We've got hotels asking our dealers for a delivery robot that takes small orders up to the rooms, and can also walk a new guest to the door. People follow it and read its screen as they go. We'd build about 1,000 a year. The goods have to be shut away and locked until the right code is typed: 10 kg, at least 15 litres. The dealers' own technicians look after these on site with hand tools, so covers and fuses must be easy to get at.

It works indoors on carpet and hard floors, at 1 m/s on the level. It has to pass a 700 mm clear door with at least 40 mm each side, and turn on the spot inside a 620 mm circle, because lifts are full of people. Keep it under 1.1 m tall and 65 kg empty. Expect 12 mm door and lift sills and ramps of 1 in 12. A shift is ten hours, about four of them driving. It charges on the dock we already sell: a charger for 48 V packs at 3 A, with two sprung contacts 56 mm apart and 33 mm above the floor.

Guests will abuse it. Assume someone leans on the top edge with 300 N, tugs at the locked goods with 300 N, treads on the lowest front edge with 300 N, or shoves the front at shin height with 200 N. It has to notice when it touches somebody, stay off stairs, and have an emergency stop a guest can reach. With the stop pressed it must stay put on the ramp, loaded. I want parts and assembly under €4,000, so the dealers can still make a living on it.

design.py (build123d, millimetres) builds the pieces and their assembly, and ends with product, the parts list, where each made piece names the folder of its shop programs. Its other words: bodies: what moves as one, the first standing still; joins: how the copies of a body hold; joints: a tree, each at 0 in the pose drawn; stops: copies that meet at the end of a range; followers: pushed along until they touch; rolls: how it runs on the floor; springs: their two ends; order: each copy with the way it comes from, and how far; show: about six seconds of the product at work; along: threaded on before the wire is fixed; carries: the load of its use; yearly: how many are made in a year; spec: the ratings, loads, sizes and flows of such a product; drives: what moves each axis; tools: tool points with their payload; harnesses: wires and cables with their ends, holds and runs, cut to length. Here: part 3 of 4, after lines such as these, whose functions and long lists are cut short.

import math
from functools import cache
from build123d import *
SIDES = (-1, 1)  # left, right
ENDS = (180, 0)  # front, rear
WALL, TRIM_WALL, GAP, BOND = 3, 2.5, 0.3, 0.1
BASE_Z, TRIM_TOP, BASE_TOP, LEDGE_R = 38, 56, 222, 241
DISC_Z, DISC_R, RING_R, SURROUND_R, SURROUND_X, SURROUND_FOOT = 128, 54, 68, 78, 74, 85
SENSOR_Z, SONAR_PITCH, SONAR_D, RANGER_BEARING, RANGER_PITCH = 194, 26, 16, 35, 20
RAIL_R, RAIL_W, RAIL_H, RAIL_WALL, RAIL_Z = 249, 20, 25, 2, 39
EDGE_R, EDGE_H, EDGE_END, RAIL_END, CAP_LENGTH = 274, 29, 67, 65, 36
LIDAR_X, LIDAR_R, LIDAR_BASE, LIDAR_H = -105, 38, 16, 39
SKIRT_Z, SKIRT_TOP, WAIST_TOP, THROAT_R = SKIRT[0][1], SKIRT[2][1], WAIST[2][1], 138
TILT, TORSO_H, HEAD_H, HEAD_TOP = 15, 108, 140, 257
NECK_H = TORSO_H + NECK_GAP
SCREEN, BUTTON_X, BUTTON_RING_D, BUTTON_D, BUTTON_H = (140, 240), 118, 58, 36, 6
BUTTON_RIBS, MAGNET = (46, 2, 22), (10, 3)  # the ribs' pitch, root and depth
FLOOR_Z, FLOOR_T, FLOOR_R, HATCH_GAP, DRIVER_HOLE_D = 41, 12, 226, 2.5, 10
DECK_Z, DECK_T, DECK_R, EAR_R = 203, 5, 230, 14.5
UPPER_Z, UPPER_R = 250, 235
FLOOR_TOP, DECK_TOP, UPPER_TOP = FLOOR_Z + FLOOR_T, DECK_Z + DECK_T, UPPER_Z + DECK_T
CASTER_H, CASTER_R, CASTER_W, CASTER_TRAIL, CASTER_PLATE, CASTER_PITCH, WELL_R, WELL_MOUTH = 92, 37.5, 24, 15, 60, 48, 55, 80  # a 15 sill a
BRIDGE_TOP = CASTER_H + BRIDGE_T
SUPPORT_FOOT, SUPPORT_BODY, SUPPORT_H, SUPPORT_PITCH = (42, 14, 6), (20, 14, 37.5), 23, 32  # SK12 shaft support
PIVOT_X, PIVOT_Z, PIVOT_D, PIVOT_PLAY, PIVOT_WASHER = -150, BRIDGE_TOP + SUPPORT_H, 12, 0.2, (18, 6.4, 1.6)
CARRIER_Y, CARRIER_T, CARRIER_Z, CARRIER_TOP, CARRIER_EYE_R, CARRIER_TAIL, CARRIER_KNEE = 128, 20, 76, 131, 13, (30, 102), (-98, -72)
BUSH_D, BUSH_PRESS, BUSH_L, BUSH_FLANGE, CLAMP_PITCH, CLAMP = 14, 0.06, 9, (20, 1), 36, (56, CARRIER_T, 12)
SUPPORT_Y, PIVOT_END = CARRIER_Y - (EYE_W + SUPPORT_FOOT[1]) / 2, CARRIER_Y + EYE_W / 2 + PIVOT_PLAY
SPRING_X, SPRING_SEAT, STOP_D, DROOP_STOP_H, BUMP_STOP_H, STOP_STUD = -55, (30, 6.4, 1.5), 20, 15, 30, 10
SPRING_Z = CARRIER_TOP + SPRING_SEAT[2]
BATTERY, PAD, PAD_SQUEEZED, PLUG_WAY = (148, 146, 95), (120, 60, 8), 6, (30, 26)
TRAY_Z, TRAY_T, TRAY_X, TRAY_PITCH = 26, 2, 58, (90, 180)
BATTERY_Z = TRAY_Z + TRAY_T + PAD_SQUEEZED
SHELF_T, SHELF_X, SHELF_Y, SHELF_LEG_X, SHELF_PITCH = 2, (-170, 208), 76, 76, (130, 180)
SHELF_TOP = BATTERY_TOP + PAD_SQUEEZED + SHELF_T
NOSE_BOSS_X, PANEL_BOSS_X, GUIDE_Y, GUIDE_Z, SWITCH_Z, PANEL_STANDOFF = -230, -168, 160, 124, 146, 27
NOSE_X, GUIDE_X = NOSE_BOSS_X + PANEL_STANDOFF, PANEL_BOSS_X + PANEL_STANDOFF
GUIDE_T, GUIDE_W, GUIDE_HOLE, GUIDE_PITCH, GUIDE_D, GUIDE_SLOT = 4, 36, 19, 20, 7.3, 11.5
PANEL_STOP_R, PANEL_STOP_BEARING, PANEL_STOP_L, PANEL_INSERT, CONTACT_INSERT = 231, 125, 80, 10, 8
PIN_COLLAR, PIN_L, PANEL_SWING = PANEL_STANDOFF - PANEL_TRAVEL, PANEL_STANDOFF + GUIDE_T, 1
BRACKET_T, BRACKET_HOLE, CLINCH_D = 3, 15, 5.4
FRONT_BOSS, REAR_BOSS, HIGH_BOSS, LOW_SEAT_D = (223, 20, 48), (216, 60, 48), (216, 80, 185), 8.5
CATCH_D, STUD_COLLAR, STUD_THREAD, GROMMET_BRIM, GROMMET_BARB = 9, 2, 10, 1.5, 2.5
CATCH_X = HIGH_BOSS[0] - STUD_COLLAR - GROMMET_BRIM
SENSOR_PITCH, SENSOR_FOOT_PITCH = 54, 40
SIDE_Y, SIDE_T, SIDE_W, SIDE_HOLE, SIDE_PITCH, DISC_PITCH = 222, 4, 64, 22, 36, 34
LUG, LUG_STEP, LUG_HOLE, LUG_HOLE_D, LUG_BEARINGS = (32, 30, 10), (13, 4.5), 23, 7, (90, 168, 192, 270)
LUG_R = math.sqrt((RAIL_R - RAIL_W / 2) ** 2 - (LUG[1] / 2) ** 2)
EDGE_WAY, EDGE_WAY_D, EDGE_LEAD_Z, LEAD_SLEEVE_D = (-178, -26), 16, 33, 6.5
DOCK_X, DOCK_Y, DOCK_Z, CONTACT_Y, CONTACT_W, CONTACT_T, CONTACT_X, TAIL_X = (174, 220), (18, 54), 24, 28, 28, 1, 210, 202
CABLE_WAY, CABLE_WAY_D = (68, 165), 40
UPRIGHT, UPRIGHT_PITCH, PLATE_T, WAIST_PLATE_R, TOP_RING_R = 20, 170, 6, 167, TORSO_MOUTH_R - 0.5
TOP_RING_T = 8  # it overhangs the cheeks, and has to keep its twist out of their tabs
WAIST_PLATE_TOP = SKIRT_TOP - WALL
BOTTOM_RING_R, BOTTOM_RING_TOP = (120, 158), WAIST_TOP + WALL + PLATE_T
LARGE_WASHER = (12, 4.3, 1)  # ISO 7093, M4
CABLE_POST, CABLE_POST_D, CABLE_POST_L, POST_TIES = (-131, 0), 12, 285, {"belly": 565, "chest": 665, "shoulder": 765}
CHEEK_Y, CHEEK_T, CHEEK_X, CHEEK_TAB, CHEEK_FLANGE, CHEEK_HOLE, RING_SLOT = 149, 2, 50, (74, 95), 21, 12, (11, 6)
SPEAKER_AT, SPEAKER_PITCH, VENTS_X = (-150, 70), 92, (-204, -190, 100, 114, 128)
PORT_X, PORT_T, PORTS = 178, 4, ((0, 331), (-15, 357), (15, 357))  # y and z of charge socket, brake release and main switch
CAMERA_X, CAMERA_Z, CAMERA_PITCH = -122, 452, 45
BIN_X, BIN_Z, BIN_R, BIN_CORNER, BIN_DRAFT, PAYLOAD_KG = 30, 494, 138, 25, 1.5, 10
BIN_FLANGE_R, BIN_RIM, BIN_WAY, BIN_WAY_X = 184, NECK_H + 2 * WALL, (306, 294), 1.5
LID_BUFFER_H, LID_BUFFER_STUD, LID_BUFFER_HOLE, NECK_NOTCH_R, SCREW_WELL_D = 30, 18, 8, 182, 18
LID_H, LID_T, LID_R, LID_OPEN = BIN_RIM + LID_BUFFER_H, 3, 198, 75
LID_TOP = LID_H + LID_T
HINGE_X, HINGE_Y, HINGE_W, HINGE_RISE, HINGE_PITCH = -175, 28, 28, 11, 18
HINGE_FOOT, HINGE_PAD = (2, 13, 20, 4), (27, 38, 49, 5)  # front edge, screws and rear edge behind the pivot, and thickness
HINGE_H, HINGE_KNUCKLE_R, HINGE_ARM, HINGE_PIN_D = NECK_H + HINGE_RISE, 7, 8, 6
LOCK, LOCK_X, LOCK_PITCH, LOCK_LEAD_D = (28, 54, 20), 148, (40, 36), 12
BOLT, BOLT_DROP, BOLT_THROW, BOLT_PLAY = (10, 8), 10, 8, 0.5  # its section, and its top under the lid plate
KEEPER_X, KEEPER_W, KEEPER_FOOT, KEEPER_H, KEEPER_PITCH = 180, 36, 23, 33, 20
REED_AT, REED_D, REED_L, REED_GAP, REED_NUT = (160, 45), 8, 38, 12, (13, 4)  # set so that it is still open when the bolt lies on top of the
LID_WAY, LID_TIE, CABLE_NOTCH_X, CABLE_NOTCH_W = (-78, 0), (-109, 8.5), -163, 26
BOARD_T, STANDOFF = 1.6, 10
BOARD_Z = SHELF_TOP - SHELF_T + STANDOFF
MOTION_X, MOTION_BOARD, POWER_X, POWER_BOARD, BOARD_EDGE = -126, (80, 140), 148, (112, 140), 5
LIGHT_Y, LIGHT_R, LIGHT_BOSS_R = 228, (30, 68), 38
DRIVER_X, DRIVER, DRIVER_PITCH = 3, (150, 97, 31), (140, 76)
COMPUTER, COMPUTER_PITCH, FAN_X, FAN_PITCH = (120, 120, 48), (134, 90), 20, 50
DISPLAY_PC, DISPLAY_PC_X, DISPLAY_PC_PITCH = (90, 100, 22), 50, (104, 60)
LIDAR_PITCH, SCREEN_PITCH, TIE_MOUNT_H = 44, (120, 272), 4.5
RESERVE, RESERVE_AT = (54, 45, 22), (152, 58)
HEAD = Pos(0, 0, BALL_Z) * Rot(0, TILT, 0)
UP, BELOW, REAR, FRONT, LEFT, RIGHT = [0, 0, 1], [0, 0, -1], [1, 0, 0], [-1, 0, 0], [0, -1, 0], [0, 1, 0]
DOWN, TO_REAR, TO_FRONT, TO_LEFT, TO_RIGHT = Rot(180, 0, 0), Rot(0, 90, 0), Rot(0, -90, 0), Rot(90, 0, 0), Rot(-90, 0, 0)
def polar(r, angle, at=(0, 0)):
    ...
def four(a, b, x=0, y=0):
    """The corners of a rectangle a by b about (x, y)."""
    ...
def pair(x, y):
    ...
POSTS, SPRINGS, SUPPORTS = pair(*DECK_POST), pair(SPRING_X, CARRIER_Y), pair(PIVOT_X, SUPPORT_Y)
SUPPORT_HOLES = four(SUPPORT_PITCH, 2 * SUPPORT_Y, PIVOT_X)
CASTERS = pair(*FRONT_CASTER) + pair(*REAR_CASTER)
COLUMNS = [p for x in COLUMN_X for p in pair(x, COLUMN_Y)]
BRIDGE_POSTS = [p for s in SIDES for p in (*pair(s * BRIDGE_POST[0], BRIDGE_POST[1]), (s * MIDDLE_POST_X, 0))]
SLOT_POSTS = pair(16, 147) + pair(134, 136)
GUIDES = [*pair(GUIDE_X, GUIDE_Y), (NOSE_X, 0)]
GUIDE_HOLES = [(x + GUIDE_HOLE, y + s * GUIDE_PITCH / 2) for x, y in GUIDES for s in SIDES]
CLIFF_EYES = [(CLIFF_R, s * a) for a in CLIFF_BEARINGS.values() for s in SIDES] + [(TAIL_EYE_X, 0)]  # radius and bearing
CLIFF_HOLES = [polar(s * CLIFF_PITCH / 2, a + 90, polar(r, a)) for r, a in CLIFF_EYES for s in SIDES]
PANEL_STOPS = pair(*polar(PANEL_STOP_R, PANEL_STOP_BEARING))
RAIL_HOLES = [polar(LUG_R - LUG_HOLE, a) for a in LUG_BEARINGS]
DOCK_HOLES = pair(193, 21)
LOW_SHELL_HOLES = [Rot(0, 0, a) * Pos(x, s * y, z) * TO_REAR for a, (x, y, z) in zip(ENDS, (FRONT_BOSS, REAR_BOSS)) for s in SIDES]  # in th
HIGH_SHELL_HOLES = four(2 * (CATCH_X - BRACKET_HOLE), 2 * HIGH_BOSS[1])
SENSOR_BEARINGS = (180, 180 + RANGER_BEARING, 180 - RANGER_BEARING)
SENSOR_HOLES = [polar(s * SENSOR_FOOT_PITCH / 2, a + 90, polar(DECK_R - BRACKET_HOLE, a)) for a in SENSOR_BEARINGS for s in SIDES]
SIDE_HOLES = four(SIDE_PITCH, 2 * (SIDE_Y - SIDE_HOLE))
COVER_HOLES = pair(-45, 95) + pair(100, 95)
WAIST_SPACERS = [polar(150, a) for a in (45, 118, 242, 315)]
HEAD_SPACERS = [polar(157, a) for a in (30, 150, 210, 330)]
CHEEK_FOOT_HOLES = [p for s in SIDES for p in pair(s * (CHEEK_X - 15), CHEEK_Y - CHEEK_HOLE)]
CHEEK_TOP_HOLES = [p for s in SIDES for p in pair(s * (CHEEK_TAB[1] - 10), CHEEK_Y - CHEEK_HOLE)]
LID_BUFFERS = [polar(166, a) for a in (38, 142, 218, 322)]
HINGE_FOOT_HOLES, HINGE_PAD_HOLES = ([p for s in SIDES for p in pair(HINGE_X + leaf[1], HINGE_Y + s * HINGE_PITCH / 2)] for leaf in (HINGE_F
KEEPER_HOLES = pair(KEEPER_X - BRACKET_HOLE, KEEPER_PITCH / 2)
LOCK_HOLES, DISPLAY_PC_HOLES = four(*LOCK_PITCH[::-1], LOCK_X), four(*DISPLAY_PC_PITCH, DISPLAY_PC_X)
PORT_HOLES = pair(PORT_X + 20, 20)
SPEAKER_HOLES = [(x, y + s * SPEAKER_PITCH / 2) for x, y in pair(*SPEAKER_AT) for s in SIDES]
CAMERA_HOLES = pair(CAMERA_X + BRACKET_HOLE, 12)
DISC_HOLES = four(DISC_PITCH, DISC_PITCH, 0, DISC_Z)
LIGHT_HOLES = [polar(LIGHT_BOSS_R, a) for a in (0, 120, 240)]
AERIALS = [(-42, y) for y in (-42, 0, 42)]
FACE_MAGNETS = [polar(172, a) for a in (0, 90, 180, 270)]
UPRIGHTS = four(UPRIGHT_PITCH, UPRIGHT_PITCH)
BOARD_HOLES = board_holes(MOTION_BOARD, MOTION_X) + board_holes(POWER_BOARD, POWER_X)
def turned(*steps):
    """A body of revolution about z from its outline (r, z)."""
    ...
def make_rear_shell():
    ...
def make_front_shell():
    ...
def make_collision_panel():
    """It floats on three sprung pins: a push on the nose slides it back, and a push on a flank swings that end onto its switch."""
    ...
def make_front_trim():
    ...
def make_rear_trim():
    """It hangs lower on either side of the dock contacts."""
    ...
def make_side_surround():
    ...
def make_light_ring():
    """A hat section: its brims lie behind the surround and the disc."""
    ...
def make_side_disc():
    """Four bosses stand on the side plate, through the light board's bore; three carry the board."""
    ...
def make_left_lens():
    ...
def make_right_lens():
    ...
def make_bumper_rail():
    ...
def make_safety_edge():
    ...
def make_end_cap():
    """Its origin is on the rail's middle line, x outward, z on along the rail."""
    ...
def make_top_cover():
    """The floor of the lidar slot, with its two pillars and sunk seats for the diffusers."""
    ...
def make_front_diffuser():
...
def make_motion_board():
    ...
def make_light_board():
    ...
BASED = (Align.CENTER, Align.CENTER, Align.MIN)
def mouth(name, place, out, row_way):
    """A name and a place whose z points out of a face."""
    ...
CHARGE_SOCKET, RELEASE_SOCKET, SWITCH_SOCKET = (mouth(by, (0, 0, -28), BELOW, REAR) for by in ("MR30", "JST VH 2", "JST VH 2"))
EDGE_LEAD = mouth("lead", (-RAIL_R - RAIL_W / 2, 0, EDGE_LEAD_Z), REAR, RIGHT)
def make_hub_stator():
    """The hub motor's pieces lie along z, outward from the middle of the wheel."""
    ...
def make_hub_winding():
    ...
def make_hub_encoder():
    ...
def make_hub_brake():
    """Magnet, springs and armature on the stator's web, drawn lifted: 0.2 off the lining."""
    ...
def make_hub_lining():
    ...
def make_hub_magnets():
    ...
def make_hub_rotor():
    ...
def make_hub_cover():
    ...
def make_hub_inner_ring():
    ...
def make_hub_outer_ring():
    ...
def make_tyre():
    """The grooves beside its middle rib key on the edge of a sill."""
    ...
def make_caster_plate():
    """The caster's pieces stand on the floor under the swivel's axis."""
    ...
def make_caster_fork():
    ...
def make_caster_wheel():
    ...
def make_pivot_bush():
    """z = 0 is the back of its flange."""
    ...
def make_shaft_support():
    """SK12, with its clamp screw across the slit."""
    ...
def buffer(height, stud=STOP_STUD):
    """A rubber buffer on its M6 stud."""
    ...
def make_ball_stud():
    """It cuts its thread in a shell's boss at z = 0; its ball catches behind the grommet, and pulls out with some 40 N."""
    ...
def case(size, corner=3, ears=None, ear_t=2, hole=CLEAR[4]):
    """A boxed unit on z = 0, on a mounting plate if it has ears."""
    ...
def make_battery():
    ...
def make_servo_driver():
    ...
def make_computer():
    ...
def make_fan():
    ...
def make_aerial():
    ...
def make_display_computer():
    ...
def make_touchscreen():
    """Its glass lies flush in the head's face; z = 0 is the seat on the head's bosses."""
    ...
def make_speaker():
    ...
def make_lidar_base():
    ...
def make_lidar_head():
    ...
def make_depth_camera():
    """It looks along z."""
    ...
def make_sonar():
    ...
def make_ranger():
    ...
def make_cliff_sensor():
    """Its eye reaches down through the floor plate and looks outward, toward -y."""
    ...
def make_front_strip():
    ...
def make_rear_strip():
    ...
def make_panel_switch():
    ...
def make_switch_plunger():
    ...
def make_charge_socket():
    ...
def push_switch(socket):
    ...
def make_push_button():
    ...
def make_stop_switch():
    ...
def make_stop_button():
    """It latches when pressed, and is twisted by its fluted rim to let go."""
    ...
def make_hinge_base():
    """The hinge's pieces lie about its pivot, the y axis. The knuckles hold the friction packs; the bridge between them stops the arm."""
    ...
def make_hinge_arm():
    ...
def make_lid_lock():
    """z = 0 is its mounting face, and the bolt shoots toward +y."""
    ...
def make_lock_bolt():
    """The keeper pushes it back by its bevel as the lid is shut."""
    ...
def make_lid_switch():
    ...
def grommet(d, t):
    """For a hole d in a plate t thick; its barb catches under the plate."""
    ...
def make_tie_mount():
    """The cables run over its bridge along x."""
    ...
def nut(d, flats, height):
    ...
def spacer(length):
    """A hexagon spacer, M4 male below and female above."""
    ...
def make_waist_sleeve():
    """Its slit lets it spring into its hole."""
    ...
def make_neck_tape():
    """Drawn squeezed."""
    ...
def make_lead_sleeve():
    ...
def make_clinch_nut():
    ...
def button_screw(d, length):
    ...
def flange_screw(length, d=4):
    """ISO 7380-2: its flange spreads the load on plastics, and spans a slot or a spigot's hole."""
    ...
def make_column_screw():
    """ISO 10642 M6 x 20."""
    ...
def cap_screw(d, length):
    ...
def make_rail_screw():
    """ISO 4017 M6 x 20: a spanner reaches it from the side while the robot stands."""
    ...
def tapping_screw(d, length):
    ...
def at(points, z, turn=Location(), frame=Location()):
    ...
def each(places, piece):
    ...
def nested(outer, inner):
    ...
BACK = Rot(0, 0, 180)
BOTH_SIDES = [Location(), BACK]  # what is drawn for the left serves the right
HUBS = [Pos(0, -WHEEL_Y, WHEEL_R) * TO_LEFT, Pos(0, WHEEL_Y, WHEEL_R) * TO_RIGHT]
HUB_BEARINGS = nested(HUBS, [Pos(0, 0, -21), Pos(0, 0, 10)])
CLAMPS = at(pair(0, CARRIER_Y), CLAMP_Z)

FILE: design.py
PIVOT_ENDS = [Pos(PIVOT_X, s * PIVOT_END, PIVOT_Z) * turn for s, turn in zip(SIDES, (TO_LEFT, TO_RIGHT))]
EYE_FACES = [Pos(0, s * CARRIER_T / 2, 0) * turn for s, turn in zip(SIDES, (TO_LEFT, TO_RIGHT))]
PINS = at(GUIDES, GUIDE_Z, Pos(-PANEL_STANDOFF, 0, 0) * TO_REAR)
SWITCHES = [Pos(GUIDE_X + GUIDE_T, s * GUIDE_Y, SWITCH_Z) * TO_FRONT * Rot(0, 0, -90 * s) for s in SIDES]  # both leads inward
CLIFFS = [Pos(*polar(r, a), FLOOR_TOP) * Rot(0, 0, a + 90) for r, a in CLIFF_EYES]
SHELL_BRACKETS = [Rot(0, 0, a) * place for a in ENDS for place in at(pair(CATCH_X, HIGH_BOSS[1]), DECK_Z, DOWN)]
CATCHES = nested(SHELL_BRACKETS, [Pos(0, 0, DECK_Z - HIGH_BOSS[2]) * TO_REAR])
RESERVE_PLACE = Pos(*RESERVE_AT, BRIDGE_TOP)
SENSORS = [Rot(0, 0, a - 180) * Pos(-DECK_R, 0, SENSOR_Z) * TO_FRONT for a in SENSOR_BEARINGS]
LIGHT_BOARDS = [side * Pos(0, BOARD_T - LIGHT_Y, DISC_Z) * TO_LEFT * Rot(0, 0, a) for side, a in zip(BOTH_SIDES, (0, 120))]  # both sockets to the rear
PORT_UNITS = [Pos(PORT_X + PORT_T, y, z) * TO_REAR for y, z in PORTS]
CAMERA = Pos(CAMERA_X, 0, CAMERA_Z) * TO_FRONT
SPEAKERS = at(pair(*SPEAKER_AT), UPPER_TOP, Rot(0, 0, -90))
BUTTON = HEAD * Pos(BUTTON_X, 0, HEAD_DECK)
COMPUTER_TOP = UPPER_TOP + COMPUTER[2]
DRIVER_PLACE, COMPUTER_PLACE, DISPLAY_PLACE = Pos(DRIVER_X, 0, SHELF_TOP), Pos(0, 0, UPPER_TOP), HEAD * Pos(DISPLAY_PC_X, 0, LID_TOP)
LIDAR, TOUCHSCREEN, BATTERY_PLACE = Pos(LIDAR_X, 0, DECK_TOP), HEAD * Pos(0, 0, SCREEN_SEAT), Pos(0, 0, BATTERY_Z)
HINGES = at(pair(HINGE_X, HINGE_Y), HINGE_H, frame=HEAD)
LOCK_PLACE, REED_PLACE = HEAD * Pos(LOCK_X, 0, LID_H) * Rot(0, 0, 90) * DOWN, HEAD * Pos(*REED_AT, BIN_RIM + MAGNET[1] + REED_GAP)
TIE_MOUNTS = {  # what each sticks to, and where
    "left motor": mouth("Board shelf-1", (61, -SHELF_Y - SHELF_T / 2, 124), LEFT, REAR), "right motor": mouth("Board shelf-1", (61, SHELF_Y + SHELF_T / 2, 124), RIGHT, REAR),
    "left hub": mouth("Rear bridge-1", (134, -116, BRIDGE_TOP), UP, REAR), "right hub": mouth("Rear bridge-1", (134, 116, BRIDGE_TOP), UP, REAR),
    "left cliff": mouth("Rear bridge-1", (168, -118, BRIDGE_TOP), UP, polar(1, 70)), "right cliff": mouth("Rear bridge-1", (168, 118, BRIDGE_TOP), UP, polar(1, 110)),
    "battery": mouth("Rear bridge-1", (174, -30, BRIDGE_TOP), UP, RIGHT),
    "front link": mouth("Board shelf-1", (-45, 64, SHELF_TOP), UP, REAR), "rear link": mouth("Board shelf-1", (60, 64, SHELF_TOP), UP, REAR),
    "edge plug": mouth("Floor plate-1", (-140, -26, FLOOR_Z), BELOW, REAR), "edge tail": mouth("Floor plate-1", (-198, 6, FLOOR_Z), BELOW, REAR),
    "trunk": mouth("Deck-1", (82, -128, DECK_Z), BELOW, polar(1, 65)), "ports": mouth("Deck-1", (104, -143, DECK_Z), BELOW, polar(1, 50)), "glow": mouth("Deck-1", (104, 118, DECK_Z), BELOW, polar(1, 105)),
    "left ring": mouth("Deck-1", (108, -175, DECK_Z), BELOW, RIGHT), "right ring": mouth("Deck-1", (108, 175, DECK_Z), BELOW, RIGHT),
    "serial": mouth("Deck-1", (82, 124, DECK_Z), BELOW, RIGHT), "lidar plug": mouth("Deck-1", (132, 156, DECK_Z), BELOW, REAR),
    "lidar": mouth("Deck-1", (54, 30, DECK_TOP), UP, REAR), "top lidar": mouth("Upper deck-1", (32, 125, UPPER_TOP), UP, polar(1, 70)),
    "top trunk": mouth("Upper deck-1", (60, -124, UPPER_TOP), UP, RIGHT), "top ports": mouth("Upper deck-1", (101, -134, UPPER_TOP), UP, polar(1, 60)), "top serial": mouth("Upper deck-1", (60, 115, UPPER_TOP), UP, polar(1, 75)),
    "left waist": mouth("Waist plate-1", (-20, -76, WAIST_PLATE_TOP), UP, REAR), "right waist": mouth("Waist plate-1", (-20, 76, WAIST_PLATE_TOP), UP, REAR),
    **{f"{side} lid": ("Lid plate-1", place) for side, place in zip(("left", "right"), at(pair(*LID_TIE), LID_H, DOWN, HEAD))},
    "stop": ("Lid plate-1", HEAD * Pos(DISPLAY_PC_X, -66, LID_TOP)),
}

if __name__ == "__main__":
    assembly = Compound(children=[
        Pos(0, 0, FLOOR_Z) * make_floor_plate(),  # Floor plate-1
        Pos(0, 0, CASTER_H) * make_front_bridge(),  # Front bridge-1
        Pos(0, 0, CASTER_H) * make_rear_bridge(),  # Rear bridge-1
        *each(at(BRIDGE_POSTS, FLOOR_TOP), make_bridge_post()),  # Bridge post
        *each(at(BRIDGE_POSTS, FLOOR_Z, DOWN) + at(BRIDGE_POSTS, BRIDGE_TOP), button_screw(6, 20)),  # Bridge screw
        *each(at(CASTERS, 0), make_caster_plate()),  # Caster plate
        *each(at(CASTERS, 0, BACK), make_caster_fork()),  # Caster fork
        *each(at(CASTERS, CASTER_R, Pos(-CASTER_TRAIL, 0, 0) * TO_LEFT), make_caster_wheel()),  # Caster wheel
        *each(nested(at(CASTERS, CASTER_H), at(four(CASTER_PITCH, CASTER_PITCH), -2.5, DOWN)), button_screw(5, 10)),  # Caster screw
        *each(at(COLUMNS, BRIDGE_TOP), make_deck_column()),  # Deck column
        *each(at(COLUMNS, CASTER_H, DOWN), make_column_screw()),  # Column screw
        *each(at(POSTS, FLOOR_TOP), make_deck_post()),  # Deck post
        *each(at(POSTS, FLOOR_Z, DOWN), button_screw(6, 20)),  # Post screw
        *each(at(SUPPORTS, BRIDGE_TOP), make_shaft_support()),  # Shaft support
        *each(at(SUPPORT_HOLES, BRIDGE_TOP + SUPPORT_FOOT[2]), cap_screw(5, 12)),  # Support screw
        PIVOT_ENDS[0] * DOWN * make_pivot_shaft(),  # Pivot shaft-1
        *each(PIVOT_ENDS, tube(*PIVOT_WASHER)),  # Pivot washer
        *each(nested(PIVOT_ENDS, [Pos(0, 0, PIVOT_WASHER[2])]), button_screw(6, 12)),  # Pivot screw
        *each(at(SPRINGS, FLOOR_TOP), buffer(DROOP_STOP_H)),  # Droop stop
        *each(at(SPRINGS, SPRING_Z) + at(SPRINGS, DECK_Z, DOWN), buffer(BUMP_STOP_H)),  # Bump stop
        *each(at(SPRINGS, CARRIER_TOP), tube(*SPRING_SEAT)),  # Seat washer
        *each(at(SPRINGS, SPRING_Z), make_wheel_spring()),  # Wheel spring
        *each(at(pair(0, CARRIER_Y), 0), make_wheel_carrier()),  # Wheel carrier
        *each(nested(at(pair(PIVOT_X, CARRIER_Y), PIVOT_Z), EYE_FACES), make_pivot_bush()),  # Pivot bush
        *each(CLAMPS, make_axle_clamp()),  # Axle clamp
        *each(nested(CLAMPS, at(row(CLAMP_PITCH, 0), 0, DOWN)), cap_screw(6, 25)),  # Clamp screw
        *each(HUBS, make_hub_stator()),  # Hub stator
        *each(HUBS, make_hub_winding()),  # Hub winding
        *each(HUBS, make_hub_encoder()),  # Hub encoder
        *each(HUBS, make_hub_brake()),  # Hub brake
        *each(HUBS, make_hub_lining()),  # Hub lining
        *each(HUB_BEARINGS, make_hub_inner_ring()),  # Hub inner ring
        *each(HUB_BEARINGS, make_hub_outer_ring()),  # Hub outer ring
        *each(HUBS, make_hub_magnets()),  # Hub magnets
        *each(HUBS, make_hub_rotor()),  # Hub rotor
        *each(HUBS, make_hub_cover()),  # Hub cover
        *each(HUBS, make_tyre()),  # Tyre
        make_dock_block(),  # Dock block-1
        *each(at(DOCK_HOLES, FLOOR_TOP), tapping_screw(3.9, 22)),  # Dock screw
        *each(at(pair(CONTACT_X, CONTACT_Y), FLOOR_Z), turned((2, -CONTACT_INSERT), (2.5, -CONTACT_INSERT), (2.5, 0), (2, 0))),  # Contact insert
        *each(at(pair(DOCK_X[1] + CONTACT_T, CONTACT_Y), FLOOR_Z + CONTACT_T, DOWN), make_dock_contact()),  # Dock contact
        *each(at(pair(CONTACT_X, CONTACT_Y), FLOOR_Z + CONTACT_T), button_screw(4, 8)),  # Contact screw
        *each(CLIFFS, make_cliff_sensor()),  # Cliff sensor
        *each(at(CLIFF_HOLES, FLOOR_TOP + 2), button_screw(3, 6)),  # Cliff screw
        *each(at(GUIDES[:2], BRIDGE_TOP, BACK), make_guide_bracket()),  # Guide bracket
        Pos(NOSE_X, 0, BRIDGE_TOP) * BACK * make_nose_bracket(),  # Nose bracket-1
        *each(at(GUIDE_HOLES, BRIDGE_TOP + GUIDE_T), button_screw(5, 10)),  # Guide screw
        *each(SWITCHES, make_panel_switch()),  # Panel switch
        *each(SWITCHES, make_switch_plunger()),  # Switch plunger
        *each(nested(SWITCHES, [Pos(0, 0, GUIDE_T)]), nut(12, 14, 2.5)),  # Switch nut
        make_collision_panel(),  # Collision panel-1
        *each(PINS, turned((2.5, -PANEL_INSERT), (3, -PANEL_INSERT), (3, 0), (2.5, 0))),  # Panel insert
        *each(PINS, make_guide_pin()),  # Guide pin
        *each(PINS, make_panel_spring()),  # Panel spring
        *each(nested(PINS, [Pos(0, 0, PIN_L)]), tube(*LARGE_WASHER)),  # Pin washer
        *each(nested(PINS, [Pos(0, 0, PIN_L + 1)]), button_screw(4, 8)),  # Pin screw
        Pos(0, 0, TRAY_Z) * make_battery_tray(),  # Battery tray-1
        *each(at(four(*TRAY_PITCH), FLOOR_Z - TRAY_T, DOWN), button_screw(4, 8)),  # Tray screw
        BATTERY_PLACE * make_battery(),  # Battery-1
        RESERVE_PLACE * case(RESERVE, 5),  # Release battery-1
        *each([Pos(0, 0, z) for z in (SHELF_TOP - SHELF_T - PAD[2], TRAY_Z + TRAY_T)], make_battery_pad()),  # Battery pad
        Pos(0, 0, FLOOR_TOP) * make_board_shelf(),  # Board shelf-1
        *each(at(four(*SHELF_PITCH), FLOOR_TOP + SHELF_T), button_screw(4, 8)),  # Shelf screw
        *each(at(BOARD_HOLES, SHELF_TOP - SHELF_T), tube(4.2, 3, STANDOFF)),  # Standoff
        *each(at(four(*DRIVER_PITCH, DRIVER_X), SHELF_TOP - SHELF_T, DOWN), make_clinch_nut()),  # Clinch nut
        DRIVER_PLACE * make_servo_driver(),  # Servo driver-1
        *each(at(four(*DRIVER_PITCH, DRIVER_X), SHELF_TOP + 3), button_screw(4, 8)),  # Driver screw
        Pos(MOTION_X, 0, BOARD_Z) * make_motion_board(),  # Motion board-1
        Pos(POWER_X, 0, BOARD_Z) * make_power_board(),  # Power board-1
        *each(at(BOARD_HOLES, BOARD_Z + BOARD_T), button_screw(3, 6)),  # Board screw
        Pos(0, 0, DECK_Z) * make_deck(),  # Deck-1
        *each(at(PANEL_STOPS, DECK_Z - PANEL_STOP_L), make_panel_stop()),  # Panel stop
        *each(at(COLUMNS + POSTS + PANEL_STOPS, DECK_TOP), button_screw(6, 16)),  # Deck screw
        *each(at(pair(*CABLE_WAY), DECK_TOP) + at(pair(*CABLE_WAY), UPPER_TOP), grommet(CABLE_WAY_D, DECK_T)),  # Grommet
        Pos(*EDGE_WAY, FLOOR_TOP) * grommet(EDGE_WAY_D, FLOOR_T),  # Floor grommet-1
        *each(at(SLOT_POSTS, DECK_TOP), make_slot_post()),  # Slot post
        *each(at(SLOT_POSTS, DECK_Z, DOWN) + at(SLOT_POSTS, UPPER_TOP), button_screw(8, 16)),  # Slot screw
        LIDAR * make_lidar_base(),  # Lidar base-1
        LIDAR * make_lidar_head(),  # Lidar head-1
        *each(at(four(LIDAR_PITCH, LIDAR_PITCH, LIDAR_X), DECK_Z, DOWN), button_screw(3, 10)),  # Lidar screw
        *each([Rot(0, 0, a) * Pos(DECK_R, 0, DECK_Z) * DOWN for a in SENSOR_BEARINGS], make_sensor_bracket()),  # Sensor bracket
        *each(at(SENSOR_HOLES, DECK_Z - BRACKET_T, DOWN), button_screw(4, 8)),  # Sensor bracket screw
        SENSORS[0] * make_sonar(),  # Sonar-1
        *each(SENSORS[1:], make_ranger()),  # Ranger
        *each(nested(SENSORS, at(pair(0, SENSOR_PITCH / 2), 2)), button_screw(3, 6)),  # Sensor screw
        Pos(0, 0, DECK_TOP) * make_front_strip(),  # Front strip-1
        Pos(0, 0, DECK_TOP) * make_rear_strip(),  # Rear strip-1
        *each(nested(BOTH_SIDES, [Rot(0, 0, -90) * Pos(SIDE_Y, 0, DECK_Z) * DOWN]), make_side_plate()),  # Side plate
        *each(at(SIDE_HOLES, DECK_Z - SIDE_T, DOWN), button_screw(4, 8)),  # Side screw
        *each(BOTH_SIDES, make_side_surround()),  # Side surround
        *each(BOTH_SIDES, make_light_ring()),  # Light ring
        *each(BOTH_SIDES, make_side_disc()),  # Side disc
        *each(nested(BOTH_SIDES, [Pos(x, SIDE_T - SIDE_Y, z) * TO_RIGHT for x, z in DISC_HOLES]), tapping_screw(3.5, 13)),  # Disc screw
        *each(LIGHT_BOARDS, make_light_board()),  # Light board
        *each(nested(LIGHT_BOARDS, at(LIGHT_HOLES, 0, DOWN)), tapping_screw(2.9, 9.5)),  # Light screw
        make_front_shell(),  # Front shell-1
        make_rear_shell(),  # Rear shell-1
        make_front_trim(),  # Front trim-1
        make_rear_trim(),  # Rear trim-1
        make_left_lens(),  # Left lens-1
        make_right_lens(),  # Right lens-1
        *each(SHELL_BRACKETS, make_shell_bracket()),  # Shell bracket
        *each(CATCHES, grommet(CATCH_D, BRACKET_T)),  # Stud grommet
        *each(nested(CATCHES, [Pos(0, 0, GROMMET_BRIM + STUD_COLLAR) * DOWN]), make_ball_stud()),  # Ball stud
        *each(nested(LOW_SHELL_HOLES, [Pos(0, 0, WALL)]), button_screw(4, 12)),  # Low shell screw
        *each(at(HIGH_SHELL_HOLES, DECK_Z - BRACKET_T, DOWN), button_screw(4, 8)),  # High shell screw
        make_bumper_rail(),  # Bumper rail-1
        make_safety_edge(),  # Safety edge-1
        EDGE_LEAD[1] * make_lead_sleeve(),  # Lead sleeve-1
        *each([Rot(0, 0, s * EDGE_END) * Pos(RAIL_R, 0, RAIL_Z) * Rot(90 * s, 0, 0) for s in SIDES], make_end_cap()),  # End cap
        *each([Rot(0, 0, a) * Pos(LUG_R, 0, FLOOR_Z) for a in LUG_BEARINGS], make_rail_lug()),  # Rail lug
        *each(at(RAIL_HOLES, FLOOR_Z - LUG[2], DOWN), make_rail_screw()),  # Rail screw
        make_top_cover(),  # Top cover-1
        Pos(0, 0, BASE_TOP - WALL) * make_front_diffuser(),  # Front diffuser-1
        Pos(0, 0, BASE_TOP - WALL) * make_rear_diffuser(),  # Rear diffuser-1
        *each(at(COVER_HOLES, DECK_TOP + WALL), flange_screw(8)),  # Cover screw
        Pos(0, 0, UPPER_Z) * make_upper_deck(),  # Upper deck-1
        *each(at(UPRIGHTS, UPPER_TOP), make_upright()),  # Upright
        *each(at(UPRIGHTS, UPPER_Z, DOWN) + at(UPRIGHTS, WAIST_PLATE_TOP), button_screw(5, 16)),  # Upright screw
        COMPUTER_PLACE * make_computer(),  # Computer-1
        *each(at(four(*COMPUTER_PITCH), UPPER_TOP + 2), button_screw(4, 6)),  # Computer screw
        Pos(FAN_X, 0, COMPUTER_TOP) * make_fan(),  # Fan-1
        *each(at(four(FAN_PITCH, FAN_PITCH, FAN_X), COMPUTER_TOP + 15), button_screw(3, 20)),  # Fan screw
        *each(at(AERIALS, COMPUTER_TOP), make_aerial()),  # Aerial
        Pos(PORT_X, 0, UPPER_TOP) * BACK * make_port_bracket(),  # Port bracket-1
        *each(at(PORT_HOLES, UPPER_TOP + PORT_T), button_screw(4, 8)),  # Port screw
        PORT_UNITS[0] * make_charge_socket(),  # Charge socket-1
        PORT_UNITS[1] * push_switch(RELEASE_SOCKET),  # Brake release-1
        PORT_UNITS[2] * push_switch(SWITCH_SOCKET),  # Main switch-1
        PORT_UNITS[1] * make_push_button(),  # Release button-1
        PORT_UNITS[2] * make_push_button(),  # Main button-1
        *each(nested(PORT_UNITS, [Pos(0, 0, -PORT_T) * DOWN]), nut(19, 22, 3)),  # Port nut
        Pos(0, 0, WAIST_PLATE_TOP - PLATE_T) * make_waist_plate(),  # Waist plate-1
        make_skirt(),  # Skirt-1
        make_service_cover(),  # Service cover-1
        *each(at(WAIST_SPACERS, SKIRT_TOP), spacer(WAIST_TOP - WALL - SKIRT_TOP)),  # Waist spacer
        *each([place for z in (SKIRT_TOP - WALL, WAIST_TOP - WALL, WAIST_TOP) for place in at(WAIST_SPACERS, z)], make_waist_sleeve()),  # Waist sleeve
        Pos(CAMERA_X, 0, WAIST_PLATE_TOP) * BACK * make_camera_bracket(),  # Camera bracket-1
        *each(at(CAMERA_HOLES, WAIST_PLATE_TOP + BRACKET_T), button_screw(4, 8)),  # Camera bracket screw
        CAMERA * make_depth_camera(),  # Depth camera-1
        *each(at(pair(0, CAMERA_PITCH / 2), -BRACKET_T, DOWN, CAMERA), button_screw(3, 8)),  # Camera screw
        make_waist_band(),  # Waist band-1
        make_camera_window(),  # Camera window-1
        PLUG * make_waist_plug(),  # Waist plug-1
        make_left_cheek(),  # Left cheek-1
        make_right_cheek(),  # Right cheek-1
        *each(at(CHEEK_FOOT_HOLES, BOTTOM_RING_TOP + CHEEK_T), tube(*LARGE_WASHER)),  # Cheek washer
        *each(at(CHEEK_FOOT_HOLES, BOTTOM_RING_TOP + CHEEK_T + LARGE_WASHER[2]), button_screw(4, 8)),  # Cheek screw
        *each(at(CHEEK_TOP_HOLES, NECK_H - TOP_RING_T - CHEEK_T, DOWN, HEAD), make_clinch_nut()),  # Cheek nut
        *each(SPEAKERS, make_speaker()),  # Speaker
        *each(at(SPEAKER_HOLES, UPPER_TOP + 3), button_screw(3, 8)),  # Speaker screw
        make_torso(),  # Torso-1
        Pos(0, 0, BOTTOM_RING_TOP - PLATE_T) * make_bottom_ring(),  # Bottom ring-1

        Pos(*CABLE_POST, BOTTOM_RING_TOP) * make_cable_post(),  # Cable post-1
        Pos(*CABLE_POST, BOTTOM_RING_TOP - PLATE_T) * DOWN * button_screw(5, 16),  # Cable post screw-1
        *each(at(WAIST_SPACERS, BOTTOM_RING_TOP), flange_screw(20)),  # Torso screw
        HEAD * Pos(0, 0, NECK_H - TOP_RING_T) * make_top_ring(),  # Top ring-1
        *each(at(CHEEK_TOP_HOLES, NECK_H, frame=HEAD), flange_screw(16)),  # Top ring screw
        DISPLAY_PLACE * make_display_computer(),  # Display computer-1
        *each(at(DISPLAY_PC_HOLES, LID_TOP + 2, frame=HEAD), button_screw(4, 8)),  # Display computer screw
        HEAD * make_neck_band(),  # Neck band-1
        HEAD * Pos(0, 0, TORSO_H) * make_neck_tape(),  # Neck tape-1
        BIN_PLACE * make_bin(),  # Bin-1
        *each(at(LID_BUFFERS, BIN_RIM, frame=HEAD), buffer(LID_BUFFER_H, LID_BUFFER_STUD)),  # Lid buffer
        HEAD * Pos(*REED_AT, BIN_RIM) * Cylinder(MAGNET[0] / 2, MAGNET[1], align=BASED),  # Lid magnet-1
        HEAD * Pos(KEEPER_X, 0, NECK_H) * make_keeper(),  # Keeper-1
        *each(at(KEEPER_HOLES, NECK_H + BRACKET_T, frame=HEAD), button_screw(4, 12)),  # Keeper screw
        *each(HINGES, make_hinge_base()),  # Hinge base
        *each(HINGES, make_hinge_arm()),  # Hinge arm
        *each(at(HINGE_FOOT_HOLES, NECK_H + HINGE_FOOT[3], frame=HEAD), button_screw(4, 12)),  # Hinge screw
        HEAD * Pos(0, 0, LID_H) * make_lid_plate(),  # Lid plate-1
        *each(at(HINGE_PAD_HOLES, LID_TOP, frame=HEAD), button_screw(4, 8)),  # Lid screw with thread lock
        *each(at(DISPLAY_PC_HOLES, LID_H, DOWN, HEAD) + at(LOCK_HOLES, LID_TOP, frame=HEAD), make_clinch_nut()),  # Lid nut
        HEAD * Pos(*LID_WAY, LID_TOP) * grommet(CABLE_WAY_D, LID_T),  # Lid grommet-1
        LOCK_PLACE * make_lid_lock(),  # Lid lock-1
        LOCK_PLACE * make_lock_bolt(),  # Lock bolt-1
        *each(at(LOCK_HOLES, LID_H - 2, DOWN, HEAD), button_screw(4, 8)),  # Lock screw
        REED_PLACE * make_lid_switch(),  # Lid switch-1
        *each([HEAD * Pos(*REED_AT, h) for h in (LID_H - REED_NUT[1], LID_TOP)], nut(REED_D, *REED_NUT)),  # Lid switch nut
        *each(at(HEAD_SPACERS, LID_TOP, frame=HEAD), make_head_spacer()),  # Head spacer
        *each(at(HEAD_SPACERS, LID_H, DOWN, HEAD), button_screw(6, 16)),  # Spacer screw
        HEAD * make_head_ring(),  # Head ring-1
        *each(at(HEAD_SPACERS, HEAD_SEAT + WALL, frame=HEAD), flange_screw(12, 6)),  # Head screw
        TOUCHSCREEN * make_touchscreen(),  # Touchscreen-1
        *each(at(four(*SCREEN_PITCH), SCREEN_SEAT - 1.5, DOWN, HEAD), tapping_screw(2.9, 9.5)),  # Screen screw
        BUTTON * make_stop_switch(),  # Stop switch-1
        BUTTON * make_stop_button(),  # Stop button-1
        BUTTON * Pos(0, 0, -WALL) * DOWN * nut(22, 25, 3),  # Stop nut-1
        BUTTON * make_button_ring(),  # Button ring-1
        HEAD * Pos(0, 0, HEAD_DECK) * make_head_face(),  # Head face-1
        *each(at(FACE_MAGNETS, MAGNET_SEAT, frame=HEAD) + at(FACE_MAGNETS, HEAD_DECK - MAGNET[1], frame=HEAD), Cylinder(MAGNET[0] / 2, MAGNET[1], align=BASED)),  # Face magnet
        *each([place for _, place in TIE_MOUNTS.values()], make_tie_mount()),  # Tie mount
    ])


# ---------------------------------------------------------------- product

WHITE, PINK, GREY = "#f5f3ee paint", "#f7799f paint", "#7d746c paint"
PLATE, SHEET, BAR = "mild steel S235", "steel DC01", "free-cutting steel 11SMnPb30"
MADE = [  # material, finish, pieces
    ("ABS", WHITE, "Front shell, Rear shell, Collision panel, Side disc, Torso"),
    ("ABS", "#f5f3ee plastic", "Top cover, End cap, Bin"),
    ("ABS", PINK, "Skirt, Waist band, Head ring"),
    ("ABS", GREY, "Front trim, Rear trim, Side surround"),
    ("ABS", "#1c1410 plastic", "Neck band"),
    ("PC-ABS V0", "black plastic", "Dock block"),
    ("TPE", "#f5f3ee plastic", "Service cover"),
    ("acrylic", "#62d9a8 plastic", "Light ring"),
    ("acrylic", "#e0202c plastic", "Left lens, Right lens"),
    ("acrylic", "#17151a plastic", "Camera window, Head face"),
    ("acrylic", "#bfd2ff plastic", "Front diffuser, Rear diffuser"),
    ("acrylic", "#e4e8ff plastic", "Button ring"),
    ("structural steel S355", "zinc steel", "Floor plate"),
    (PLATE, "zinc steel", "Deck, Front bridge, Rear bridge, Wheel carrier, Axle clamp, Side plate, Guide bracket, Nose bracket, Port bracket, Bumper rail, Rail lug, Left cheek, Right cheek"),
    (PLATE, WHITE, "Upper deck"),
    (SHEET, "zinc steel", "Battery tray, Shell bracket, Sensor bracket, Camera bracket, Keeper"),
    (BAR, "zinc steel", "Deck column, Deck post, Bridge post, Slot post, Panel stop"),
    ("hardened shaft steel", "steel", "Pivot shaft"),
    ("stainless steel 303", "stainless steel", "Guide pin"),
    ("spring steel", "blackened steel", "Wheel spring, Panel spring"),
    ("aluminium 6061-T6", "aluminium", "Head spacer, Waist plate, Top ring, Bottom ring, Cable post"),
    ("aluminium 6063-T6", "aluminium", "Upright"),
    ("aluminium 5052-H32", "aluminium", "Board shelf, Lid plate"),
    ("brass C260", "nickel", "Dock contact"),
    ("foam", "black foam", "Battery pad"),
    ("FR4", "green plastic", "Power board, Motion board, Light board"),
]
STANDARD = {  # metric screws, spacers and guide pins go in with medium thread locker, of a kind that suits plastics
    "ISO7380 M3x6": "Board screw, Sensor screw, Cliff screw",
    "ISO7380 M3x8": "Camera screw, Speaker screw",
    "ISO7380 M3x10": "Lidar screw",
    "ISO7380 M3x20": "Fan screw",
    "ISO7380 M4x6": "Computer screw",
    "ISO7380 M4x8": "Contact screw, Pin screw, Shelf screw, Tray screw, Driver screw, Sensor bracket screw, Side screw, High shell screw, "
                    "Port screw, Camera bracket screw, Cheek screw, Display computer screw, Lid screw with thread lock, Lock screw",
    "ISO7380 M4x12": "Low shell screw, Hinge screw, Keeper screw",
    "ISO7380 M5x10": "Caster screw, Guide screw",
    "ISO7380 M5x16": "Upright screw, Cable post screw",
    "ISO7380 M6x12": "Pivot screw",
    "ISO7380 M6x16": "Deck screw, Spacer screw",
    "ISO7380 M6x20": "Bridge screw, Post screw",
    "ISO7380 M8x16": "Slot screw",
    "ISO10642 M6x20": "Column screw",
    "ISO4017 M6x20": "Rail screw",
    "ISO4762 M5x12": "Support screw",
    "ISO4762 M6x25": "Clamp screw",
    "TAPPING 2.9x9.5": "Light screw, Screen screw",
    "TAPPING 3.5x13": "Disc screw",
    "TAPPING 3.9x22": "Dock screw",
    f"INSERT M4x{CONTACT_INSERT}": "Contact insert",
    f"INSERT M5x{PANEL_INSERT}": "Panel insert",
    "CLINCH M4": "Clinch nut, Cheek nut, Lid nut",
    f"MAGNET {MAGNET[0]}x{MAGNET[1]}": "Face magnet, Lid magnet",
    f"STANDOFF M3x{STANDOFF}": "Standoff",
}


def unit(name, finish, grams, *threads, **more):
    return {"bought": name, "finish": finish, "grams": grams, **({"threads": sum(threads, [])} if threads else {}), **more}


def threads(d, pitch, z0, z1, points=((0, 0),), male=False):
    return [{"male": male, "d": d, "pitch": pitch, "from": [x, y, z0], "to": [x, y, z1]} for x, y in points]


HUB = "6.5 inch hub servo motor 48 V 150 W, 5 N m, 4096-count encoder with RS-422 outputs, Hall sensors and spring-applied brake of 4 N m (12 V 4 W)"
CASTER = "swivel caster 75 mm, short trail, polyurethane, ball race, 60 kg"
SCANNER = "spinning lidar 25 m, class 1, USB 5 V 2 W, with its motor"
LIMIT = "plunger limit switch M12, normally closed, spring return, opens after 1.5 of its 7 mm travel"
STOP = "low-profile stop button 22 mm, latching, twist to release, two positive-opening contacts 24 V 3 A"
MAIN = "latching push switch 19 mm, 60 V DC 10 A"
RELEASE = "momentary push switch 19 mm, normally open, spring return, 24 V DC 3 A"
HINGE = f"concealed one-way torque hinge, stainless steel, 4 N m against closing, with a stop at {LID_OPEN} degrees"
LATCH = f"solenoid latch 12 V 1 A for 10% duty, 5 N pull, locked by its spring, {BOLT_THROW} mm throw, with bolt switch and free-wheel diode"
BLACK = "black plastic"
UNITS = {
    "Hub stator": unit(HUB, "steel", 1000), "Hub winding": unit(HUB, "copper", 300), "Hub encoder": unit(HUB, "green plastic", 20),
    "Hub brake": unit(HUB, "blackened steel", 330), "Hub lining": unit(HUB, "dark grey plastic", 12),
    "Hub inner ring": unit(HUB, "steel", 14), "Hub outer ring": unit(HUB, "steel", 25), "Hub magnets": unit(HUB, "nickel", 340),
    "Hub rotor": unit(HUB, "aluminium", 290), "Hub cover": unit(HUB, "aluminium", 150), "Tyre": unit(HUB, "black rubber", 410, material="rubber"),
    "Caster plate": unit(CASTER, "zinc steel", 110), "Caster fork": unit(CASTER, "zinc steel", 160), "Caster wheel": unit(CASTER, "dark grey plastic", 110),
    "Pivot bush": unit("PTFE-lined flanged plain bush 12 x 14 x 9", "bronze", 4),
    "Shaft support": unit("shaft support SK12 with clamp screw", "aluminium", 30),
    "Pivot washer": unit("large washer ISO 7093 6.4 x 18 x 1.6", "zinc steel", 3), "Seat washer": unit("mudguard washer 6.4 x 30 x 1.5", "zinc steel", 8),
    **{name: unit(f"rubber buffer {STOP_D} x {height} with M6 stud", "black rubber", grams, threads(6, 1, 0, -STOP_STUD, male=True), material="rubber")
       for name, height, grams in (("Droop stop", DROOP_STOP_H, 11), ("Bump stop", BUMP_STOP_H, 16))},
    "Panel switch": unit(LIMIT, BLACK, 25, threads(12, 1, 0, 18, male=True)), "Switch plunger": unit(LIMIT, "steel", 5),
    "Switch nut": unit("panel nut M12x1", "nickel", 1, threads(12, 1, 0, 2.5)),
    **{name: unit("large washer ISO 7093 4.3 x 12 x 1", "zinc steel", 1) for name in ("Pin washer", "Cheek washer")},
    "Battery": unit("lithium-ion battery pack 48 V 12 Ah, 13S, with protection circuit, thermistor and XT30 socket", "#2456a8 plastic", 5000),
    "Release battery": unit("NiMH battery pack 12 V 0.8 Ah, sleeved, with lead and plug", "#2f8a4c plastic", 130),
    "Servo driver": unit("two-channel hub servo driver 48 V, 2 x 15 A, CAN, with forward-enable input", "dark grey paint", 450),
    "Computer": unit("ARM navigation computer 12 V 12 W with Wi-Fi, 4G, long-range radio and amplifier", "dark grey paint", 1000,
                     threads(3, 0.5, COMPUTER[2], COMPUTER[2] - 8, four(FAN_PITCH, FAN_PITCH, FAN_X)), threads(6.35, 0.706, COMPUTER[2], COMPUTER[2] - 7, AERIALS)),
    "Fan": unit("fan 60 x 15, 12 V 1 W", BLACK, 35),
    "Aerial": unit("stub aerial, SMA", BLACK, 12, threads(6.35, 0.706, 0, -5, male=True)),
    "Display computer": unit("Android display computer 12 V 5 W, with a 2 A lock output and two switch inputs", "aluminium", 220),
    "Touchscreen": unit("open-frame touchscreen 11 inch, USB-C 5 V 5 W", "#9db8f7 plastic", 620),
    "Speaker": unit("boxed speaker 4 ohm 5 W", BLACK, 90),
    "Lidar base": unit(SCANNER, BLACK, 120, threads(3, 0.5, 0, 6, four(LIDAR_PITCH, LIDAR_PITCH))), "Lidar head": unit(SCANNER, BLACK, 70),
    "Depth camera": unit("infrared stereo depth camera, USB 5 V 2 W", BLACK, 75, threads(3, 0.5, 0, 6, pair(0, CAMERA_PITCH / 2))),
    "Sonar": unit("ultrasonic sensor pair 5 V", "dark grey plastic", 12),
    "Ranger": unit("infrared distance sensor 5 V", BLACK, 8),
    "Cliff sensor": unit("infrared drop sensor 5 V 15 mA, 20 to 200 mm, eye canted 25 degrees, analogue output", BLACK, 4),
    "Front strip": unit("bendable LED strip, blue, 12 V 2.5 W, self-adhesive", "#6f8cff plastic", 12),
    "Rear strip": unit("bendable LED strip, blue, 12 V 1.2 W, self-adhesive", "#6f8cff plastic", 6),
    "Safety edge": unit("pressure-sensitive safety edge 29 x 15, 8k2, self-adhesive", "#232122 plastic", 330, material="rubber EPDM"),
    "Charge socket": unit("panel socket 19 mm, two poles and an inhibit pin, 60 V 7 A", "nickel", 22, threads(19, 1, 0, -14, male=True)),
    "Main switch": unit(MAIN, "nickel", 21, threads(19, 1, 0, -14, male=True)), "Main button": unit(MAIN, "nickel", 4),
    "Brake release": unit(RELEASE, "nickel", 16, threads(19, 1, 0, -14, male=True)), "Release button": unit(RELEASE, "yellow plastic", 4),
    "Port nut": unit("panel nut M19x1", "nickel", 3, threads(19, 1, 0, 3)),
    "Stop switch": unit(STOP, "#e4e8ff plastic", 30, threads(22, 1, 0, -18, male=True)), "Stop button": unit(STOP, "#5a5599 plastic", 6),
    "Stop nut": unit("panel nut M22x1", "nickel", 4, threads(22, 1, 0, 3)),
    "Hinge base": unit(HINGE, "stainless steel", 50), "Hinge arm": unit(HINGE, "stainless steel", 50, threads(4, 0.7, LID_H - HINGE_H, LID_H - HINGE_H - HINGE_PAD[3], pair(HINGE_PAD[1], HINGE_PITCH / 2))),
    "Lid lock": unit(LATCH, "zinc steel", 120), "Lock bolt": unit(LATCH, "steel", 22),
    "Lid switch": unit("reed switch in a threaded barrel M8 x 38, normally open, closes at 3 mT", BLACK, 6, threads(REED_D, 1.25, 0, REED_L, male=True)),
    "Lid switch nut": unit("panel nut M8x1.25", "nickel", 3, threads(REED_D, 1.25, 0, REED_NUT[1])),
    "Lid buffer": unit(f"rubber buffer {STOP_D} x {LID_BUFFER_H} with stud M6 x {LID_BUFFER_STUD}", "black rubber", 18, threads(6, 1, 0, -LID_BUFFER_STUD, male=True), material="rubber"),
    "Waist spacer": unit("hexagon spacer M4 x 50, male-female", "zinc steel", 21, threads(4, 0.7, 0, -8, male=True), threads(4, 0.7, 50, 40)),
    "Waist sleeve": unit("split steel compression limiter M4 x 3, for a 6 mm hole", "zinc steel", 0.3),
    "Ball stud": unit("ball stud 6 mm, thread-forming 3.9 x 10", "zinc steel", 3, threads(3.9, -1.3, 0, -STUD_THREAD, male=True)),
    "Stud grommet": unit("snap-in grommet 9 mm for a ball stud", "black rubber", 0.6, material="rubber"),
    **{name: unit(f"flanged button screw ISO 7380-2 M4 x {length}", "zinc steel", grams, threads(4, 0.7, 0, -length, male=True))
       for name, length, grams in (("Cover screw", 8, 1.5), ("Torso screw", 20, 2.2), ("Top ring screw", 16, 1.9))},
    "Head screw": unit("flanged button screw ISO 7380-2 M6 x 12", "zinc steel", 4.5, threads(6, 1, 0, -12, male=True)),
    "Neck tape": unit("self-adhesive soft foam tape 8 x 4.8", "black foam", 3, material="foam"),
    "Grommet": unit("snap-in cable grommet 40 mm", "black rubber", 3, material="rubber"),
    "Lid grommet": unit("snap-in cable grommet 40 mm, for 3 mm sheet", "black rubber", 2.5, material="rubber"),
    "Floor grommet": unit("snap-in cable grommet 16 mm", "black rubber", 1.2, material="rubber"),
    "Tie mount": unit("self-adhesive cable tie mount 16 x 16", "white plastic", 0.6, material="PA6"),
    "Waist plug": unit("blanking plug 14 mm", "#f7799f plastic", 1, material="TPE"),
    "Lead sleeve": unit("sleeve grommet 6.5 x 20", "black rubber", 0.5, material="rubber"),
}


def spot(place, *p):
    """A point of a placed piece, in the product's frame."""
    return [round(v, 2) for v in (place * Pos(*p)).position]


def way(place, *p):
    return [round(v, 5) for v in (place * Pos(*p)).position - place.position]


HEAD_UP, HEAD_DOWN, HEAD_FRONT = way(HEAD, 0, 0, 1), way(HEAD, 0, 0, -1), way(HEAD, -1, 0, 0)
WHEEL_SIDES = ((1, "left", -1), (2, "right", 1))
CASTER_NAMES = ("front left", "front right", "rear left", "rear right")


def some(name, count, lot=1):
    """The copies of the first, second or a later lot of count."""
    return [f"{name}-{(lot - 1) * count + k + 1}" for k in range(count)]


def one(k, *names):
    return [f"{name}-{k}" for name in names]


def stator(k):
    return one(k, "Hub stator", "Hub winding", "Hub encoder", "Hub brake") + some("Hub inner ring", 2, k)


def rotor(k):
    return one(k, "Hub rotor", "Hub magnets", "Hub lining", "Hub cover", "Tyre") + some("Hub outer ring", 2, k)


def put(copies, side=None, travel=30):
    return {"put": [copies] if isinstance(copies, str) else copies, **({"from": side, "travel": travel} if side else {})}


def group(name, side, travel, *steps):
    """What is built on a bench and then fitted as one."""
    return [{"group": name, "steps": list(steps)}, put("@" + name, side, travel)]


def led_group(name, path, *steps):
    """The same, where it is led in by several moves; they are listed from its place outward."""
    return [{"group": name, "steps": list(steps)}, {"put": ["@" + name], "path": path}]


def mount_steps(*hosts):
    return [put(f"Tie mount-{k}", way(place, 0, 0, 1)) for k, (host, place) in enumerate(TIE_MOUNTS.values(), 1) if host in hosts]


def bridge_steps(k, bridge, *fittings):
    casters = [put(one(n, "Caster plate", "Caster fork", "Caster wheel"), BELOW, 40) for n in (2 * k - 1, 2 * k)]
    return group(f"bridge {k}", UP, 110, put(bridge), put(some("Deck column", 2, k), UP), put(some("Column screw", 2, k), BELOW), *casters, put(some("Caster screw", 8, k), BELOW, 105), *fittings)


def carrier_steps(k, out):
    left, right = some("Pivot bush", 2, k)
    return group(f"carrier {k}", out, 40, put(f"Wheel carrier-{k}"), put(left, LEFT), put(right, RIGHT), put(f"Seat washer-{k}", UP), put(f"Bump stop-{k}", UP),
                 put(stator(k) + rotor(k), BELOW, 100), put(f"Axle clamp-{k}", BELOW, 80), put(some("Clamp screw", 2, k), BELOW, 90))


def bracket_steps(k):
    return group(f"shell bracket {k}", BELOW, 30, put(f"Shell bracket-{k}"), put(f"Stud grommet-{k}", way(CATCHES[k - 1], 0, 0, 1)))


def cheek_steps(k, cheek):
    return led_group(f"cheek {k}", [[0, -60 * SIDES[k - 1], 10], [0, 0, 340]], put(cheek), put(some("Cheek nut", 4)[k - 1::2], HEAD_DOWN))


def side_steps(k, out, inward):
    return group(f"side light {k}", out, 80, put(f"Side surround-{k}"), put(f"Light ring-{k}", inward), put(f"Side disc-{k}", out, 40), put(f"Light board-{k}", inward),
                 put(some("Light screw", 3, k), inward), put(f"Side plate-{k}", inward), put(some("Disc screw", 4, k), inward, 40))


def sensor_steps(k, copy):
    out = way(SENSORS[k - 1], 0, 0, 1)
    return [put(copy, out), put(some("Sensor screw", 2, k), out)]


ORDER = [  # built on a stand that leaves the floor plate's underside free
    put("Floor plate-1"), put("Floor grommet-1", UP), *mount_steps("Floor plate-1"),
    *group("dock", BELOW, 30, put("Dock block-1"), put(some("Contact insert", 2), UP), put(some("Dock contact", 2), UP), put(some("Contact screw", 2), UP)),
    put(some("Dock screw", 2), UP),
    put(some("Cliff sensor", 7) + some("Bridge post", 6) + some("Droop stop", 2), UP), put(some("Cliff screw", 14), UP), put(some("Bridge screw", 6), BELOW),
    *bridge_steps(1, "Front bridge-1", put(some("Guide bracket", 2) + ["Nose bracket-1"], UP), put(some("Guide screw", 6), UP, 70),
                  *[put(one(k, "Panel switch", "Switch plunger"), REAR, 60) for k in (1, 2)], put(some("Switch nut", 2), FRONT, 40)),
    *bridge_steps(2, "Rear bridge-1", *mount_steps("Rear bridge-1")), put(some("Bridge screw", 6, 2), UP),
    put(some("Deck post", 2), UP), put(some("Post screw", 2), BELOW),
    *group("panel", FRONT, 160, put("Collision panel-1"), put(some("Panel insert", 3), REAR), put(some("Guide pin", 3), REAR), put(some("Panel spring", 3), REAR, 40)),
    put(some("Pin washer", 3), REAR), put(some("Pin screw", 3), REAR),
    *group("drive", UP, 210, put("Pivot shaft-1"), put("Shaft support-1", LEFT, 40), put("Shaft support-2", RIGHT, 40), *carrier_steps(1, LEFT), *carrier_steps(2, RIGHT),
           *[put(f"{name}-{k}", out) for k, out in ((1, LEFT), (2, RIGHT)) for name in ("Pivot washer", "Pivot screw")]),
    put(some("Support screw", 4), UP, 110),
    *group("shelf", UP, 170, put("Board shelf-1"), put(some("Standoff", 8) + some("Clinch nut", 4), BELOW), put("Battery pad-1", BELOW, 100), *mount_steps("Board shelf-1"),
           put(["Servo driver-1", "Motion board-1", "Power board-1"], UP), put(some("Driver screw", 4) + some("Board screw", 8), UP, 40)),
    put(some("Shelf screw", 4), UP, 170), put("Release battery-1", REAR, 110), put(some("Wheel spring", 2), UP, 80),
    # the deck is pressed down on the springs with 130 N while its screws go in; then the boards are plugged from above, through its windows
    *group("deck", UP, 180, put("Deck-1"), *mount_steps("Deck-1"), put(some("Slot post", 4) + some("Grommet", 2) + ["Front strip-1", "Rear strip-1"], UP), put(some("Slot screw", 4), BELOW),
           put(["Lidar base-1", "Lidar head-1"], UP), put(some("Lidar screw", 4), BELOW), put(some("Sensor bracket", 3), BELOW), put(some("Sensor bracket screw", 6), BELOW),
           put(some("Panel stop", 2) + some("Bump stop", 2, 2), BELOW), put(some("Deck screw", 2, 4), UP),
           *[step for k in (1, 2, 3, 4) for step in bracket_steps(k)], put(some("High shell screw", 4), BELOW),
           *sensor_steps(1, "Sonar-1"), *sensor_steps(2, "Ranger-1"), *sensor_steps(3, "Ranger-2"),
           *side_steps(1, LEFT, RIGHT), *side_steps(2, RIGHT, LEFT), put(some("Side screw", 4), BELOW, 180)),
    put(some("Deck screw", 6), UP),
    *group("slot floor", UP, 60, put("Top cover-1"), put(["Front diffuser-1", "Rear diffuser-1"], UP)),
    put(some("Cover screw", 4), UP),
    *group("upper frame", UP, 40, put("Upper deck-1"), *mount_steps("Upper deck-1"), put(some("Upright", 4) + some("Grommet", 2, 2) + some("Speaker", 2) + ["Port bracket-1", "Computer-1"], UP), put(some("Upright screw", 4), BELOW),
           put(some("Computer screw", 4) + some("Port screw", 2) + some("Speaker screw", 4) + some("Aerial", 3) + ["Fan-1"], UP, 60), put(some("Fan screw", 4), UP),
           put("Charge socket-1", REAR, 40), put(["Brake release-1", "Release button-1"], REAR, 40), put(["Main switch-1", "Main button-1"], REAR, 40), put(some("Port nut", 3), FRONT)),
    put(some("Slot screw", 4, 2), UP),
    *group("waist frame", UP, 40, put("Waist plate-1"), *mount_steps("Waist plate-1")),
    put(some("Upright screw", 4, 2), UP),
    *group("skirt", UP, 580, put("Skirt-1"), put(some("Waist sleeve", 4), UP)), put(some("Waist spacer", 4), UP),
    *group("camera", UP, 60, put("Camera bracket-1"), put("Depth camera-1", FRONT), put(some("Camera screw", 2), REAR)),
    put(some("Camera bracket screw", 2), UP, 60),
    *group("waist", UP, 400, put("Waist band-1"), put(some("Waist sleeve", 4, 2), UP), put("Camera window-1", REAR), put("Waist plug-1", way(PLUG, 0, 0, 1))),
    *group("torso", UP, 350, put("Torso-1"), put(some("Waist sleeve", 4, 3), BELOW)),
    *led_group("bottom ring", [[0, 0, 60], [BIN_X / 2, 0, 0], [0, 0, 110], [BIN_X / 2, 0, 0], [0, 0, 180]], put("Bottom ring-1"), put("Cable post-1", UP), put("Cable post screw-1", BELOW)),
    put(some("Torso screw", 4), UP, 350),
    *cheek_steps(1, "Left cheek-1"), *cheek_steps(2, "Right cheek-1"), put(some("Cheek washer", 4), UP, 350), put(some("Cheek screw", 4), UP, 350),
    put("Top ring-1", HEAD_UP), put(some("Top ring screw", 4), HEAD_UP),
    *group("neck", HEAD_UP, 40, put("Neck band-1"), put("Neck tape-1", HEAD_DOWN)),
    *group("bin", UP, 360, put("Bin-1"), put("Lid magnet-1", HEAD_UP)), put(some("Lid buffer", 4), HEAD_UP, 50),
    put("Keeper-1", HEAD_UP, 40), put(some("Keeper screw", 2), HEAD_UP, 50),
    *[put(one(k, "Hinge base", "Hinge arm"), HEAD_UP, 40) for k in (1, 2)], put(some("Hinge screw", 4), HEAD_UP, 50),
    *led_group("lid", [way(HEAD, -BOLT_THROW, 0, 0), way(HEAD, 0, 0, 50)], put("Lid plate-1"), put(some("Lid nut", 4), HEAD_DOWN), put(some("Lid nut", 4, 2) + ["Lid grommet-1"], HEAD_UP),
               *mount_steps("Lid plate-1"), put(some("Head spacer", 4), HEAD_UP), put(some("Spacer screw", 4), HEAD_DOWN), put(["Lid lock-1", "Lock bolt-1"], HEAD_DOWN), put(some("Lock screw", 4), HEAD_DOWN),
               *group("lid switch", HEAD_DOWN, 30, put("Lid switch-1"), put("Lid switch nut-1", HEAD_DOWN)), put("Lid switch nut-2", HEAD_UP),
               put("Display computer-1", HEAD_UP), put(some("Display computer screw", 4), HEAD_UP)),
    put(some("Lid screw with thread lock", 4), HEAD_UP),
    *group("head", HEAD_UP, 90, put("Head ring-1"), put("Touchscreen-1", HEAD_DOWN, 130), put(some("Screen screw", 4), HEAD_DOWN, 120),
           put(["Stop switch-1", "Stop button-1"], HEAD_UP, 50), put("Stop nut-1", HEAD_DOWN, 120), put(some("Face magnet", 4) + ["Button ring-1"], HEAD_UP)),
    put(some("Head screw", 4), HEAD_UP, 70), *group("face", HEAD_UP, 30, put("Head face-1"), put(some("Face magnet", 4, 2), HEAD_DOWN)),
    *group("battery", BELOW, 110, put("Battery tray-1"), put("Battery pad-2", UP), put("Battery-1", UP, 40)),
    put(some("Tray screw", 4), BELOW),
    *group("front half", FRONT, 280, put("Front shell-1"), put("Front trim-1", FRONT), put(some("Ball stud", 2), REAR)),
